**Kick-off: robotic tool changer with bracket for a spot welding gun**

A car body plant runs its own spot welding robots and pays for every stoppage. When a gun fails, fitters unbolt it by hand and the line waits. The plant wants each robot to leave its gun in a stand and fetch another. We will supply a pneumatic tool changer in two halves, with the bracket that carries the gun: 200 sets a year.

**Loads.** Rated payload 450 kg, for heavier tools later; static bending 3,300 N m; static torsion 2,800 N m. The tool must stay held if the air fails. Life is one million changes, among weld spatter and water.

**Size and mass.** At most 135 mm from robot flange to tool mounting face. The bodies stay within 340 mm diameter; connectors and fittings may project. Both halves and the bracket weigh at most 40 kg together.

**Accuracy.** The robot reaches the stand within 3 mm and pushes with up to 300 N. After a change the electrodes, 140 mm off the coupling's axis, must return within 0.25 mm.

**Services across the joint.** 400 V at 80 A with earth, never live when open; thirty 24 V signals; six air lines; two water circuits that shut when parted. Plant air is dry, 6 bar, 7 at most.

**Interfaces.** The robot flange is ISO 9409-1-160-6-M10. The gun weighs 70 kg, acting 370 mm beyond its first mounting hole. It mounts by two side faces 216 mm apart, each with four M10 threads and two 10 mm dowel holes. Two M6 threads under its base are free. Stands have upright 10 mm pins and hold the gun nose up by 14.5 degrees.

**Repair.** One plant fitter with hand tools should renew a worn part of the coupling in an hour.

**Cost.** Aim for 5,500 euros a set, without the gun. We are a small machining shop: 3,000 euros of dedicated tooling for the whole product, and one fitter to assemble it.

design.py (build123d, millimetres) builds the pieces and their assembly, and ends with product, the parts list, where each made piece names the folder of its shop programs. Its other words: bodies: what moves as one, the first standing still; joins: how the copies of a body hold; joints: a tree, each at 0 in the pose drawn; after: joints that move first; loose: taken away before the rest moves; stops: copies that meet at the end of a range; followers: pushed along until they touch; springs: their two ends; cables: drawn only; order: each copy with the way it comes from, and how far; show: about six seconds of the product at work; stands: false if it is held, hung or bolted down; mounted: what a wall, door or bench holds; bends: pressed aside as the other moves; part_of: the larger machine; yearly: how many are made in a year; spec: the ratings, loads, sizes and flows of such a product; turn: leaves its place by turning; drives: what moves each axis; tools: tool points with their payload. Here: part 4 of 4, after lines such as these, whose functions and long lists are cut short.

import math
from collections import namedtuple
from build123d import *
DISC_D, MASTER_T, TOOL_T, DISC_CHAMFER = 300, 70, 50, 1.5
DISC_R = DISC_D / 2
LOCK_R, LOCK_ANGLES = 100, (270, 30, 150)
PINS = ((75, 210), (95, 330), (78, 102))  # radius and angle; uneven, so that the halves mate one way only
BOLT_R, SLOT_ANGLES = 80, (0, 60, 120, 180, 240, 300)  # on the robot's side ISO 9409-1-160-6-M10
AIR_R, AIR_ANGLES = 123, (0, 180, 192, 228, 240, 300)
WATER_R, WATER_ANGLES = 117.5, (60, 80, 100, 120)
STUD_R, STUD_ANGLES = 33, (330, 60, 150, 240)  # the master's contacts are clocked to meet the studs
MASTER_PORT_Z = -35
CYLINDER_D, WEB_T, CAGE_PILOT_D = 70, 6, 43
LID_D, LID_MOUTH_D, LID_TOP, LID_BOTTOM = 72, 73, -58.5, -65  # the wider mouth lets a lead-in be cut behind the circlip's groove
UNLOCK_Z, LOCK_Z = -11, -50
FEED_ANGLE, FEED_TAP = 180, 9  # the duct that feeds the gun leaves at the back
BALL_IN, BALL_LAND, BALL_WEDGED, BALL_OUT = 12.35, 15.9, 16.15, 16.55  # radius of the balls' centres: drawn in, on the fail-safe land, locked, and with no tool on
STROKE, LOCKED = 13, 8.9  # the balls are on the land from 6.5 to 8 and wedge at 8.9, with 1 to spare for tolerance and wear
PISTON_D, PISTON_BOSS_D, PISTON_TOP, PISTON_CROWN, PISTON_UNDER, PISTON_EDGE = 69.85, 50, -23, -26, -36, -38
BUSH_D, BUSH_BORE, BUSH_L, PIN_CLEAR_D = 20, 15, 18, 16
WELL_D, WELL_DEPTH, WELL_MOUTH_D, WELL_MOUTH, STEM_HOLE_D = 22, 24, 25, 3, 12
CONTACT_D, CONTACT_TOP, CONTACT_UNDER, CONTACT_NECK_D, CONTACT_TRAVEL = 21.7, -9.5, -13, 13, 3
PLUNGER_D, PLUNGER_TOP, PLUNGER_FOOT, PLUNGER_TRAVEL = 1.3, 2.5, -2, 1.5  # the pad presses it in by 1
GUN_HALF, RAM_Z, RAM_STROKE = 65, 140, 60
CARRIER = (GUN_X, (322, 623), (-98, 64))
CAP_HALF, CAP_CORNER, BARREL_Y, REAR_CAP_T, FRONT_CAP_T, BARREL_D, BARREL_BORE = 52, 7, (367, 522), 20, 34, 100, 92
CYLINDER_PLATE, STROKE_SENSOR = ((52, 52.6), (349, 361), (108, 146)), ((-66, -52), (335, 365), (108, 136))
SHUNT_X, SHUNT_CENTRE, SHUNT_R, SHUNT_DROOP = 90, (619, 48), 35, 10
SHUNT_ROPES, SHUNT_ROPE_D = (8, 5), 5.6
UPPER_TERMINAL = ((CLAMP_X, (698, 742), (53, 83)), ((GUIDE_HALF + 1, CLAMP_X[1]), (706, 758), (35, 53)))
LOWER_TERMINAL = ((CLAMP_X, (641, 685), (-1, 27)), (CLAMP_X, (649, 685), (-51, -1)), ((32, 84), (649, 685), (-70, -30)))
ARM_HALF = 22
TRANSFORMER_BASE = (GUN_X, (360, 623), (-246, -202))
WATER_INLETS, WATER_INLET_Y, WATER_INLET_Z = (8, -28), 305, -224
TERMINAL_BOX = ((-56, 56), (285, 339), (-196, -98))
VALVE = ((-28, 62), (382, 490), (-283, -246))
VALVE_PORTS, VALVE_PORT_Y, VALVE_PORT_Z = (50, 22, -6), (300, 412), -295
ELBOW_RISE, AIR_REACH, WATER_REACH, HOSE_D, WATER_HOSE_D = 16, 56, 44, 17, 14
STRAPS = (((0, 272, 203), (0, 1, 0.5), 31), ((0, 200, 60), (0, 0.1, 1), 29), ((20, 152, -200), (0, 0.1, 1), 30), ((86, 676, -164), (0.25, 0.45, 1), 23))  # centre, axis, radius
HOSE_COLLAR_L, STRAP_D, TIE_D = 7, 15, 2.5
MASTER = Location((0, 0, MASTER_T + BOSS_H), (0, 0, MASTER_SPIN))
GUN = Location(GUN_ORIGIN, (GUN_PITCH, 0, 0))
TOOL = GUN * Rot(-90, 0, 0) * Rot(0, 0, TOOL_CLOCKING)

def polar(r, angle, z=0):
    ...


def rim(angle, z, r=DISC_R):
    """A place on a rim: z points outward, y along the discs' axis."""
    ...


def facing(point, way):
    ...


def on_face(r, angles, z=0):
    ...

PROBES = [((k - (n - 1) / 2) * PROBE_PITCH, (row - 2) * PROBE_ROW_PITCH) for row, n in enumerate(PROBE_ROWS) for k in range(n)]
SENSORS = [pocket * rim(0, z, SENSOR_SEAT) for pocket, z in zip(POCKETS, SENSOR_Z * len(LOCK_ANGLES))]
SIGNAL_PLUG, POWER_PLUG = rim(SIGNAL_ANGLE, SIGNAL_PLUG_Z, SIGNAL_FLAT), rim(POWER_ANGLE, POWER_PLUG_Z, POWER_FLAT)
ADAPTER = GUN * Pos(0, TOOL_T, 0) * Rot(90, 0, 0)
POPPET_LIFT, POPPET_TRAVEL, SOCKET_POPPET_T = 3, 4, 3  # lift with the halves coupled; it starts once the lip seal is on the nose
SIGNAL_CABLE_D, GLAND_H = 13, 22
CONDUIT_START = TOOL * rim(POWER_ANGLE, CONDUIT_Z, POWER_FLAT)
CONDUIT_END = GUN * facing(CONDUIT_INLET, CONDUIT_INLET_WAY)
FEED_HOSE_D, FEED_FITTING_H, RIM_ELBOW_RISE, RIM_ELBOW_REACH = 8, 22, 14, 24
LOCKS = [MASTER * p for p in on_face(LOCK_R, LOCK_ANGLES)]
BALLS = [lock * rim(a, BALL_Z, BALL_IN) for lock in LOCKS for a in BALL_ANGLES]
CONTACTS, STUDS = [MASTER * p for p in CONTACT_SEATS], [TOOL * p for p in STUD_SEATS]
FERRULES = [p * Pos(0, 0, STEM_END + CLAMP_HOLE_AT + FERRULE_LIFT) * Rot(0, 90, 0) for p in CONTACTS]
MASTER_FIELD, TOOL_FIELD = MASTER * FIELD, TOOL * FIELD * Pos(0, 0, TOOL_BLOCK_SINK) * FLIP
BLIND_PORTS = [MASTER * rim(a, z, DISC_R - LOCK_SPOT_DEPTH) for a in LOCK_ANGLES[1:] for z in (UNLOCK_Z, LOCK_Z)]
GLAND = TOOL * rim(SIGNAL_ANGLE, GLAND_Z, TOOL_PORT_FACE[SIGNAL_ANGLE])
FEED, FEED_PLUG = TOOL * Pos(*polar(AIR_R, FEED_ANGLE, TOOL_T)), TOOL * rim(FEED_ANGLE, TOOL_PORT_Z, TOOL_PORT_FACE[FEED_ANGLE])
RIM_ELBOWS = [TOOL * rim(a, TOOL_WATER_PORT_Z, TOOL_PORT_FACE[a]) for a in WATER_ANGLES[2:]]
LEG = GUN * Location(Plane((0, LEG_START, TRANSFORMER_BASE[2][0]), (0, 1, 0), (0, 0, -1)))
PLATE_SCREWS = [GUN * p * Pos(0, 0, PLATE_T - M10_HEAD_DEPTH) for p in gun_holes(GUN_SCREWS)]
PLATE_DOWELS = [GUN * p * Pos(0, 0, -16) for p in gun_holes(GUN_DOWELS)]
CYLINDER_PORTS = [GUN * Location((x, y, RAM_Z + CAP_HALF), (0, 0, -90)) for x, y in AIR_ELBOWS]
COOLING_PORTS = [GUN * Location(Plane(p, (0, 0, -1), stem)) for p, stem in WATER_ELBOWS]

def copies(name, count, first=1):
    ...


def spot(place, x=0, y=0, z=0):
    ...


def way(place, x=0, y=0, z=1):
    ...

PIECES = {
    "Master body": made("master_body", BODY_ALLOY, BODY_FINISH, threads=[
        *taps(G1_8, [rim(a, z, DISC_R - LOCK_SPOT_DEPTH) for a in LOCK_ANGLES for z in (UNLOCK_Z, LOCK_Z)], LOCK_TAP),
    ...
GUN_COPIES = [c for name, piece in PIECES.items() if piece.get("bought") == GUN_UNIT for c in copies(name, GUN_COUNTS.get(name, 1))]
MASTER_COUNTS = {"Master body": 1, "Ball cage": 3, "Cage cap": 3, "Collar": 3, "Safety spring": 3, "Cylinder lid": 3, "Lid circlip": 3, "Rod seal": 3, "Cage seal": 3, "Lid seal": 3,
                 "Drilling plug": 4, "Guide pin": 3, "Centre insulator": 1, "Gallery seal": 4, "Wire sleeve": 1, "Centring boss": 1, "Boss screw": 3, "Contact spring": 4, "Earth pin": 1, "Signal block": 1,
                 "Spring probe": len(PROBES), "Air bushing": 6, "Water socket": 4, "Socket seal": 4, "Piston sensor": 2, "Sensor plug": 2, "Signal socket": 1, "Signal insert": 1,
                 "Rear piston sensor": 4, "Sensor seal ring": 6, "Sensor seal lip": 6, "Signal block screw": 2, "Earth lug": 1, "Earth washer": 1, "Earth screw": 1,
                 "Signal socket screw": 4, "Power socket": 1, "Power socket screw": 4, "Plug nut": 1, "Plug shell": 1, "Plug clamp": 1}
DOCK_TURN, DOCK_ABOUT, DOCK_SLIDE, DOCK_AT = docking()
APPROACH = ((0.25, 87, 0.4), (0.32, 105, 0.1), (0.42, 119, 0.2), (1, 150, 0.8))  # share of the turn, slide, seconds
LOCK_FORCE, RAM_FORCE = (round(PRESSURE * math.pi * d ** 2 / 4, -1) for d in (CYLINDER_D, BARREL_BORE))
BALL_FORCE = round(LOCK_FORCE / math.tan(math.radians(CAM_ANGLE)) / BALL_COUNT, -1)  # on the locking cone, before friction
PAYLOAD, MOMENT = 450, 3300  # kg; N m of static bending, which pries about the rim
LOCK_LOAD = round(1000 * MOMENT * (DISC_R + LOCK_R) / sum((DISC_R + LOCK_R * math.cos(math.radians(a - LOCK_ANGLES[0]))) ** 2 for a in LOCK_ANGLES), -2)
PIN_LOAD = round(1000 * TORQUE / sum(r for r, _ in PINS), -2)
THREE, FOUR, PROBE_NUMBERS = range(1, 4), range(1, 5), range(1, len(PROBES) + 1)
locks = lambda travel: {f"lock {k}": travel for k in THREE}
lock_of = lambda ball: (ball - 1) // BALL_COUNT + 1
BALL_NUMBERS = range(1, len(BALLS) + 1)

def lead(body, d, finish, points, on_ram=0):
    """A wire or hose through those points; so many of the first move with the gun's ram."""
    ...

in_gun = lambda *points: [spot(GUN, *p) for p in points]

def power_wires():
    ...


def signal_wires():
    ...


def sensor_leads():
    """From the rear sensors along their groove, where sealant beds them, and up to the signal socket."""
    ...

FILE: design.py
def hoses():
    mouth = lambda port, reach: [spot(port, reach + dx, 0, ELBOW_RISE) for dx in (1 - HOSE_COLLAR_L, 8)]
    air, water = [mouth(p, AIR_REACH) for p in CYLINDER_PORTS], [mouth(p, WATER_REACH) for p in COOLING_PORTS]
    valve = lambda x: in_gun((x, VALVE_PORT_Y[0] - 25, VALVE_PORT_Z + 2), (x, VALVE_PORT_Y[0], VALVE_PORT_Z))
    front = lambda x, z: in_gun((x, 645, z + 1), (x, CARRIER[1][1], z))
    black, red, orange, grey = "#26262a rubber", "#b8323c rubber", "#e07a26 rubber", "#8b8d90 rubber"
    yield lead("tool", HOSE_D, black, [*air[0], *in_gun((14, 270, 198), (14, 236, 160), (11, 214, 100), (10, 204, 56), (16, 175, -30), (22, 150, -120), (30, 146, -200), (42, 165, -255), (50, 215, -281)), *valve(VALVE_PORTS[0])])
    yield lead("tool", HOSE_D, black, [*air[1], *in_gun((0, 400, 212), (0, 330, 220), (0, 270, 214), (-2, 222, 176), (-4, 198, 110), (-5, 192, 56), (2, 160, -30), (4, 142, -120), (12, 142, -200), (18, 158, -260), (22, 212, -286)), *valve(VALVE_PORTS[1])])
    yield lead("tool", HOSE_D, black, [*air[2], *in_gun((-14, 270, 198), (-15, 238, 160), (-12, 218, 100), (-9, 209, 56), (0, 183, -30), (8, 164, -120), (18, 162, -200), (8, 182, -252), (-4, 225, -282)), *valve(VALVE_PORTS[2])])
    # the first two follow the ram; their slack hangs in front of the transformer
    yield lead("tool", WATER_HOSE_D, red, [*water[0], *in_gun((126, 717, -46), (118, 712, -80), (106, 700, -114), (93, 686, -143), (78, 672, -170), (56, 668, -200), (26, 688, -228), (-8, 688, -228), (-36, 670, -216)), *front(-46, -213)], 3)
    yield lead("tool", WATER_HOSE_D, red, [*water[1], *in_gun((126, 749, -49), (120, 740, -92), (112, 717, -128), (98, 692, -158), (82, 674, -186), (60, 670, -218), (30, 692, -248), (-6, 692, -250), (-34, 672, -236)), *front(-44, -232)], 3)
    yield lead("tool", WATER_HOSE_D, red, [*water[2], *in_gun((99, 663, -135), (92, 662, -162), (72, 656, -184), (46, 652, -191), (24, 642, -190), (14, CARRIER[1][1], -188))])
    for z in (-192, -208):
        yield lead("tool", WATER_HOSE_D, grey, in_gun((ARM_HALF, 830, z), (ARM_HALF + 6, 852, z), (ARM_HALF + 8, 880, z), (ARM_HALF + 8, 1080, z), (ARM_HALF + 6, 1110, z), (ARM_HALF, 1130, z)))
    for elbow, x, bow in zip(RIM_ELBOWS, WATER_INLETS, (((-140, 150, -105), (-75, 210, -185)), ((-152, 185, -90), (-100, 240, -190)))):
        yield lead("tool", 12, orange, [*(spot(elbow, 0, RIM_ELBOW_REACH + dy, RIM_ELBOW_RISE) for dy in (-15, 20)), *in_gun(*bow, (x, WATER_INLET_Y - 25, WATER_INLET_Z + 4), (x, WATER_INLET_Y, WATER_INLET_Z))])
    yield lead("tool", FEED_HOSE_D, orange, [*(spot(FEED, z=FEED_FITTING_H + dz) for dz in (-15, 15)), *in_gun((-62, 135, 80), (-55, 165, 0), (-35, 195, -120), (-15, 195, -215), (14, 220, -268), (20, 260, -276), (14, 320, -268), (10, 360, -264), (10, VALVE[1][0], -264))])
    yield lead("tool", SIGNAL_CABLE_D, "#8e9bb0 plastic", [*(spot(GLAND, z=z) for z in (-7, GLAND_H + 6)), *in_gun((-12, 36, 204), (-32, 58, 208), (-54, 86, 174), (-66, 98, 110), (-82, 130, 10), (-70, 195, -70), (-40, 240, -100), (-36, 262, -105), (-36, TERMINAL_BOX[1][0], -105))])
    yield lead("tool", 3.5, "white plastic", in_gun((-59, STROKE_SENSOR[1][0], 122), (-52, 305, 116), (-30, 290, 98), (-24, 296, 76), (-34, 280, 40), (-44, 270, -40), (-46, 290, -80), (-46, 300, TERMINAL_BOX[2][1])))
    for x in (30, 44):  # the valve's coil
        yield lead("tool", 4, orange, in_gun((x, VALVE[1][1], -275), (x, 530, -290), (x, 572, -305 + (44 - x) * 1.6), (x, 600, -280), (x, 612, TRANSFORMER_BASE[2][0])))


def shunt():
    """Copper ropes side by side in a U, from the fixed terminal to the one on the ram; the upper leg droops."""
    (y, z), (across, deep), (start, end) = SHUNT_CENTRE, SHUNT_ROPES, (terminal[0][1][0] for terminal in (UPPER_TERMINAL, LOWER_TERMINAL))
    for i in range(across):
        for k in range(deep):
            x, r = SHUNT_X + (i - (across - 1) / 2) * (SHUNT_ROPE_D - 0.2), SHUNT_R + (k - (deep - 1) / 2) * (SHUNT_ROPE_D - 0.2)
            bow = [(y + dy, z + dz) for dy, dz, _ in (polar(r, a) for a in (90 - SHUNT_DROOP, *range(120, 271, 30)))]
            leg = [(at, bow[0][1] - (at - bow[0][0]) * math.tan(math.radians(SHUNT_DROOP))) for at in (start, start - 15, (start + y) / 2)]
            yield lead("tool", SHUNT_ROPE_D, "copper", in_gun(*((x, *p) for p in (*leg, *bow, (end, z - r)))), 3)


def straps():
    """Hook-and-loop straps and a cable tie round the hoses."""
    for centre, axis, r, d, finish in (*((*s, STRAP_D, "#34345c cloth") for s in STRAPS), ((-1, 226, 155), (0, 0.6, 1), 25, TIE_D, "white plastic")):
        yield lead("tool", d, finish, [spot(GUN * facing(centre, axis), *polar(r, a)) for a in range(0, 361, 30)])


def step(names, place, travel, x=0, y=0, z=1):
    """Those copies come from that side of the place."""
    return {"put": [names] if isinstance(names, str) else names, "from": way(place, x, y, z), "travel": travel}


def each(name, places, travel, first=1, **side):
    return [step(c, p, travel, **side) for c, p in zip(copies(name, len(places), first), places)]


def group(name, steps):
    return {"group": name, "steps": steps}


def lock_steps(k):
    lock, balls = LOCKS[k - 1], [b for b in BALL_NUMBERS if lock_of(b) == k]
    return [
        group(f"cage {k}", [{"put": [f"Ball cage-{k}"]}, step(f"Cage seal-{k}", lock, 50), step(f"Rod seal-{k}", lock, 10, z=-1),
                            *({"put": [f"Ball-{b}"], "path": [way(BALLS[b - 1], z=-BALL_IN), [0, 0, 30]], "aside": {f"Ball-{n}": way(BALLS[n - 1], z=2) for n in balls if n < b}} for b in balls),
                            step(f"Cage cap-{k}", lock, 10)]),
        step(f"@cage {k}", lock, 120, z=-1), step(f"Collar-{k}", lock, 50),
        group(f"piston {k}", [{"put": [f"Piston-{k}"]}, step(f"Piston seal-{k}", lock, 15), step(f"Cam seal-{k}", lock, 10), step(f"Cam-{k}", lock, 10), step(f"Cam screw-{k}", lock, 50, z=-1)]),
        step(f"@piston {k}", lock, 100, z=-1), step(f"Safety spring-{k}", lock, 40, z=-1),
        group(f"lid {k}", [{"put": [f"Cylinder lid-{k}"]}, step(f"Lid seal-{k}", lock, 10, z=-1)]),
        step(f"@lid {k}", lock, 40, z=-1), step(f"Lid circlip-{k}", lock, 10, z=-1)]


CLIP_WAYS = [MASTER * Rot(0, 0, a + 90) for a in (*STUD_ANGLES, 15)]
MASTER_STEPS = [
    {"put": ["Master body-1"]}, *each("Drilling plug", BLIND_PORTS, 15), *(s for k in THREE for s in lock_steps(k)),
    group("insulator", [{"put": ["Centre insulator-1"]}, *each("Gallery seal", [MASTER] * 4, 65), step(copies("Contact spring", 4), MASTER, 30), step([*copies("Power contact", 4), "Earth pin-1"], MASTER, 50),
                        *({"put": [c], "path": [way(p, -13, 0, 0), [0, 0, -40]]} for c, p in zip(copies("Contact clip", 5), CLIP_WAYS))]),
    step("@insulator", MASTER, 110, z=-1), step("Wire sleeve-1", MASTER * POWER_PLUG, 105), step("Wire ferrule-1", FERRULES[0], 125),
    *({"put": [c], "path": [way(p, z=13), [0, 0, -45]]} for c, p in zip(copies("Wire ferrule", 4, 2), FERRULES[1:])),
    group("probes", [{"put": ["Signal block-1"]}, *(step([f"Spring probe-{k}", f"Probe plunger-{k}"], MASTER, 15) for k in PROBE_NUMBERS)]), step("@probes", MASTER, 15), step(copies("Signal block screw", 2), MASTER, 15),
    step(["Signal socket-1", "Signal insert-1"], MASTER * SIGNAL_PLUG, 20), step(copies("Signal socket screw", 4), MASTER * SIGNAL_PLUG, 30),
    *(step(f"Earth {name}-1", MASTER * POWER_PLUG, 60) for name in ("lug", "washer", "screw")),
    step("Power socket-1", MASTER * POWER_PLUG, 20), step(copies("Power socket screw", 4), MASTER * POWER_PLUG, 35),
    step(copies("Wire screw", 5), MASTER, 40, z=-1), step("Centring boss-1", MASTER, 20, z=-1), step(copies("Boss screw", 3), MASTER, 25, z=-1),
    step([*copies("Guide pin", 3), *copies("Air bushing", 6)], MASTER, 25), *(step([f"Water socket-{k}", f"Socket seal-{k}", f"Socket poppet-{k}"], MASTER, 25) for k in FOUR),
    *(step([f"Sensor seal ring-{k}", f"Sensor seal lip-{k}"], MASTER * p, 25) for k, p in enumerate(SENSORS, 1)),
    *(step([f"Piston sensor-{k}", f"Sensor plug-{k}"], MASTER * p, 25) for k, p in enumerate(SENSORS[:2], 1)), *each("Rear piston sensor", [MASTER * p for p in SENSORS[2:]], 25),
    step(["Plug nut-1", "Plug shell-1", "Plug clamp-1"], MASTER * POWER_PLUG, 25)]
TOOL_STEPS = [
    {"put": ["Tool body-1"]}, step(copies("Lock ring", 3), TOOL, 45), step(copies("Ring circlip", 3), TOOL, 10), step(copies("Guide bush", 3), TOOL, 20, z=-1),
    step(copies("Stud sleeve", 4), TOOL, 30, z=-1), step("Terminal plate-1", TOOL, 35), step(copies("Power stud", 4), TOOL, 40, z=-1),
    group("earth", [{"put": ["Earth socket-1"]}, step("Contact band-1", TOOL, 30, z=-1)]), step("@earth", TOOL, 45, z=-1),
    group("pads", [{"put": ["Signal block-2"]}, step(copies("Contact pad", len(PROBES)), TOOL, 15, z=-1)]), step("@pads", TOOL, 20, z=-1), step(copies("Signal block screw", 2, 3), TOOL, 20, z=-1),
    *(step([f"Water plug-{k}", f"Plug poppet-{k}"], TOOL, 25, z=-1) for k in FOUR), *each("Water elbow", RIM_ELBOWS, 15),
    step("Feed fitting-1", FEED, 10), step("Port plug-1", FEED_PLUG, 15), step("Cable gland-1", GLAND, 12), step("Conduit fitting-1", CONDUIT_START, 15),
    # the power wires are a pigtail of the tool half: lugged and covered here, then led through the conduit to the gun's terminal box, where the gun is connected or changed
    step(copies("Power lug", 5), TOOL, 25), step(copies("Lug washer", 5), TOOL, 25), step([*copies("Lug screw", 4), "Earth nut-1"], TOOL, 35),
    step("Wiring cover-1", TOOL, 15), step(copies("Cover screw", 4), TOOL, 20), step(copies("Tool dowel", 2), TOOL, 20)]
ORDER = [
    {"put": GUN_COPIES}, step("Conduit fitting-2", CONDUIT_END, 15),
    *each("Gun dowel", PLATE_DOWELS, 25), step("Right side plate-1", GUN, 30, 1, 0, 0), step("Left side plate-1", GUN, 30, -1, 0, 0), *each("Gun screw", PLATE_SCREWS, 45),
    step("Rating plate-1", GUN, 10, 1, 0, 0), step("Rear leg-1", LEG, 20), step(copies("Bar screw", 2, 5), LEG, 25),
    group("adapter", [{"put": ["Adapter plate-1"]}, step(copies("Parking hook", 2), GUN, 10, 0, 1, 0), step(copies("Bar screw", 4), GUN, 25, 0, 1, 0)]),
    step(copies("Adapter dowel", 4), ADAPTER, 20), step("@adapter", ADAPTER, 30), step(copies("Adapter screw", 6), ADAPTER, 45),
    group("tool half", TOOL_STEPS), step("@tool half", TOOL, 40, z=-1), step(copies("Tool screw", 4), TOOL, 75, z=-1), step("Conduit-1", GUN, 40, 0.8, 0, -0.6),
    group("master half", MASTER_STEPS), step("@master half", Location(), 150, 0, -1, 0)]

product = {
    "name": "Robotic tool changer with three ball locks, carrying a spot welding gun",
    "yearly": 200,
    "pieces": PIECES,
    "bodies": {
        "tool": ["Tool body-1"],
        "ram": ["Gun piston rod-1", "Gun electrode-1", "Gun terminal-1", *(c for name in ("Gun bolt", "Gun water elbow", "Gun water collar") for c in copies(name, 2))],
        "master": [*(c for name, n in MASTER_COUNTS.items() for c in copies(name, n)), "Contact clip-5", "Wire ferrule-5", "Wire screw-5"],
        **{f"piston {k}": [f"{name}-{k}" for name in ("Piston", "Cam", "Cam screw", "Piston seal", "Cam seal")] for k in THREE},
        **{f"ball {b}": [f"Ball-{b}"] for b in BALL_NUMBERS},
        **{f"contact {k}": [f"{name}-{k}" for name in ("Power contact", "Contact clip", "Wire ferrule", "Wire screw")] for k in FOUR},
        **{f"{name.lower()} {k}": [f"{name}-{k}"] for name in ("Socket poppet", "Plug poppet") for k in FOUR},
        **{f"probe {k}": [f"Probe plunger-{k}"] for k in PROBE_NUMBERS}},
    # The four screws of the polycarbonate wiring cover take no locker: they are snugged to 0.15 N m, and held by the neutral silicone that beds the cover.
    "joins": [
        *([f"{a}-{k}", b or f"Ball cage-{k}", "press"] for k in THREE for a, b in (("Cage cap", None), ("Guide pin", "Master body-1"), ("Guide bush", "Tool body-1"))),
        *([c, "Master body-1", "snap"] for c in copies("Air bushing", 6)), ["Earth socket-1", "Tool body-1", "press"],
        # the dowels are m6 in H7, drawn at the nominal size
        *([c, "Tool body-1", "press"] for c in copies("Tool dowel", 2)), *([c, "Gun carrier-1", "press"] for c in copies("Gun dowel", 4)),
        *([c, f"{hand} side plate-1", "press"] for c, hand in zip(copies("Adapter dowel", 4), ("Left", "Left", "Right", "Right"))),
        *([c, "Signal block-1", "press"] for c in copies("Spring probe", len(PROBES))), *([c, "Signal block-2", "press"] for c in copies("Contact pad", len(PROBES))),
        ["Rating plate-1", "Right side plate-1", "glue"],
        *(["Conduit-1", c, "snap"] for c in copies("Conduit fitting", 2)), ["Contact band-1", "Earth socket-1", "snap"],
        *([f"{clip}-{k}", body, "snap"] for k in THREE for clip, body in (("Lid circlip", "Master body-1"), ("Ring circlip", "Tool body-1")))],
    "joints": [
        {"name": "dock", "type": "turn-slide", "on": "tool", "moves": "master", "at": list(DOCK_AT), "axis": way(TOOL), "about": list(DOCK_ABOUT),
         "range": {"slide": [0, DOCK_SLIDE], "turn": [0, DOCK_TURN]}, "after": {"dock.turn": DOCK_TURN}, "loose": True},
        *({"name": f"lock {k}", "type": "slide", "on": "master", "moves": f"piston {k}", "at": spot(p), "axis": way(p), "range": [0, STROKE]} for k, p in enumerate(LOCKS, 1)),  # all of it only with no tool on
        *({"name": f"ball {b}", "type": "slide", "on": "master", "moves": f"ball {b}", "at": spot(p), "axis": way(p), "range": [-0.05, BALL_OUT - BALL_IN]} for b, p in enumerate(BALLS, 1)),
        *({"name": f"contact {k}", "type": "slide", "on": "master", "moves": f"contact {k}", "at": spot(p), "axis": way(p), "range": [-CONTACT_TRAVEL, 0]} for k, p in zip(FOUR, CONTACTS)),
        *({"name": f"probe {k}", "type": "slide", "on": "master", "moves": f"probe {k}", "at": spot(MASTER_FIELD, *p), "axis": way(MASTER), "range": [-PLUNGER_TRAVEL, 0]} for k, p in enumerate(PROBES, 1)),
        *({"name": f"{name} {k}", "type": "slide", "on": body, "moves": f"{name} {k}", "at": spot(half * p), "axis": way(half), "range": travel}
          for name, body, half, travel in (("socket poppet", "master", MASTER, [-POPPET_TRAVEL, 0]), ("plug poppet", "tool", TOOL, [0, POPPET_TRAVEL])) for k, p in zip(FOUR, on_face(WATER_R, WATER_ANGLES))),
        {"name": "electrode", "type": "slide", "on": "tool", "moves": "ram", "at": spot(GUN, 0, BARREL_Y[1], RAM_Z), "axis": way(TOOL), "range": [0, RAM_STROKE]}],
    "stops": [
        *({"joint": f"lock {k}", "at": travel, "between": [f"Piston-{k}", f"{name}-{k}"]} for k in THREE for travel, name in ((0, "Cylinder lid"), (STROKE, "Ball cage"))),
        {"joint": "electrode", "at": RAM_STROKE, "between": ["Gun electrode-1", "Gun arm-1"]}],
    "followers": [
        *({"joint": f"ball {b}", "between": [f"Ball-{b}", f"Cam-{lock_of(b)}"], "toward": -1} for b in BALL_NUMBERS),  # the balls have no spring: the ring presses them back against the cam
        *({"joint": f"contact {k}", "between": [f"Power contact-{k}", f"Power stud-{k}"], "toward": 1} for k in FOUR),
        *({"joint": f"socket poppet {k}", "between": [f"Socket poppet-{k}", f"Water plug-{k}"], "toward": 1} for k in FOUR),
        *({"joint": f"plug poppet {k}", "between": [f"Plug poppet-{k}", f"Water socket-{k}"], "toward": -1} for k in FOUR),
        *({"joint": f"probe {k}", "between": [f"Probe plunger-{k}", f"Contact pad-{k}"], "toward": 1} for k in PROBE_NUMBERS)],
    "bends": [["Contact band-1", "Earth pin-1"], *([f"Socket seal-{k}", f"Water plug-{k}"] for k in FOUR)],
    "springs": [
        *({"copy": f"Safety spring-{k}", "from": ["master", spot(p, z=LID_TOP)], "to": [f"piston {k}", spot(p, z=PISTON_UNDER)]} for k, p in enumerate(LOCKS, 1)),
        *({"copy": f"Contact spring-{k}", "from": ["master", spot(p, z=-WELL_DEPTH)], "to": [f"contact {k}", spot(p, z=CONTACT_UNDER)]} for k, p in zip(FOUR, CONTACTS))],
    "drives": [
        *({"joint": f"lock {k}", "by": ["Master body-1", f"Piston-{k}"], "rated": LOCK_FORCE, "peak": round(LOCK_FORCE * 7 / 6), "speed": 50} for k in THREE),
        {"joint": "electrode", "by": ["Gun barrel-1", "Gun piston rod-1"], "rated": RAM_FORCE, "peak": round(RAM_FORCE * 7 / 6), "speed": 200}],
    "tools": [{"on": "Tool body-1", "at": spot(TOOL, z=TOOL_T), "payload_kg": PAYLOAD}],
    # 400 V AC, 80 A, from the weld timer, whose cabinet holds the 100 A fuses and the two contactors: power plug - two sprung contacts a pole - studs - conduit - transformer.
    # Earth: power plug - the master body's own stud, and the centre pin - socket in the tool body - conduit - gun.
    # 24 V DC, 3 A a contact, from the robot's cabinet: signal socket - spring probes - pads - grey cable - the gun's valve and thermostat.
    # Two pairs of probes, at opposite corners of the field, close the pilot loops of two monitored contactors in series; they part at a gap of 1, the power contacts at 2.5 and earth at 10,
    # so open contacts are dead, even with one pair bridged or one contactor welded.
    # The robot's safety controller opens the unlock valve only when both contactors report open and a switch in the stand reports the gun parked,
    # and lets the contactors close only while all three locks report locked.
    # Weld current: transformer - strap - lower terminal - shunt - upper terminal and its link, on the ram - moving electrode - work - fixed electrode - arm - transformer.
    # 24 V DC, 0.1 A: the front lock's sensors by their own M12 plugs, and those of the rear locks, in series by pairs, by the signal socket's four spare pins, to the robot's safety inputs,
    # which ask all three locks to agree; the robot's cordsets are no part of the changer.
    # Air, 6 bar: the two G1/8 ports lock and unlock, from two monitored valves on the arm; the duct at 180 degrees feeds the gun's valve by the thin orange hose.
    # Water: two of the four valved couplings carry the gun's flow and return, by the thick orange hoses.
    # The cell's stop circuit cuts the weld supply and blocks unlocking; the locks hold without air.
    "cables": [*power_wires(), *signal_wires(), *sensor_leads(), *hoses(), *shunt(), *straps()],
    "order": ORDER,
    "show": [
        {"move": locks(STROKE), "seconds": 0.4}, {"move": locks(0), "seconds": 0.4},
        *({"move": {"dock.turn": share * DOCK_TURN, "dock.slide": slide}, "seconds": seconds, "steady": True} for share, slide, seconds in APPROACH),
        {"move": {"dock.slide": DOCK_SLIDE}, "seconds": 1}, {"move": locks(LOCKED), "seconds": 0.4},
        {"move": {"electrode": RAM_STROKE}, "seconds": 0.6}, {"move": {"electrode": 0}, "seconds": 0.6},
        {"move": locks(0), "seconds": 0.4}, {"move": {"dock.slide": APPROACH[-1][1]}, "seconds": 0.8}],
    "stands": False,
    "mounted": [*copies("Parking hook", 2), "Rear leg-1"],
    "part_of": "spot welding robot",
    "spec": {
        "grams": 104000,  # an estimate: master 14 kg, tool half 9 kg, bracket 11 kg, gun 70 kg
        "volts": 400,
        "mates": [["Master body-1", f"PCD {2 * BOLT_R}"], ["Tool body-1", f"PCD {2 * BOLT_R}"], ["Master body-1", "G3/8"], ["Master body-1", "G1/8"], ["Tool body-1", "G3/8"]],
        "work": [{"drive": "lock 1", "by": "fluid", "out": "ball 1", "travel": round(BALL_OUT - BALL_IN, 1), "newtons": BALL_FORCE, "rated": LOCK_FORCE}],
        "loads": [{"in": "Master body-1", "bar": 7}, *({"on": f"Lock ring-{k}", "newtons": LOCK_LOAD, "way": way(TOOL, z=-1)} for k in THREE),
                  *({"on": f"Ball cage-{k}", "newtons": LOCK_LOAD, "way": way(MASTER)} for k in THREE),
                  *({"on": f"{name}-{k}", "newtons": PIN_LOAD, "way": way(half, *polar(1, a + side)), "at": spot(half, *polar(r, a, BUSH_L / 4))}
                    for name, half, side in (("Guide pin", MASTER, -90), ("Guide bush", TOOL, 90)) for k, (r, a) in enumerate(PINS, 1))],
        "flows": [
            *({"of": "air", "bar": 6, "in": spot(MASTER * rim(LOCK_ANGLES[0], z, DISC_R - 4)), "out": spot(lock * rim(angle, z, CYLINDER_D / 2 + 3)), "bore": 4}
              for z in (UNLOCK_Z, LOCK_Z) for lock, angle in ((MASTER * p, a) for p, a in zip(on_face(LOCK_R, LOCK_ANGLES[1:]), LOCK_ANGLES[1:]))),
            *({"of": "air", "bar": 6, "in": spot(MASTER * rim(a, MASTER_PORT_Z, DISC_R - 4)), "out": spot(MASTER, *polar(AIR_R, a, -2)), "bore": 7} for a in (FEED_ANGLE,)),
            {"of": "air", "bar": 6, "in": spot(TOOL, *polar(AIR_R, FEED_ANGLE, 2)), "out": spot(FEED, z=2), "bore": 5}]},
}
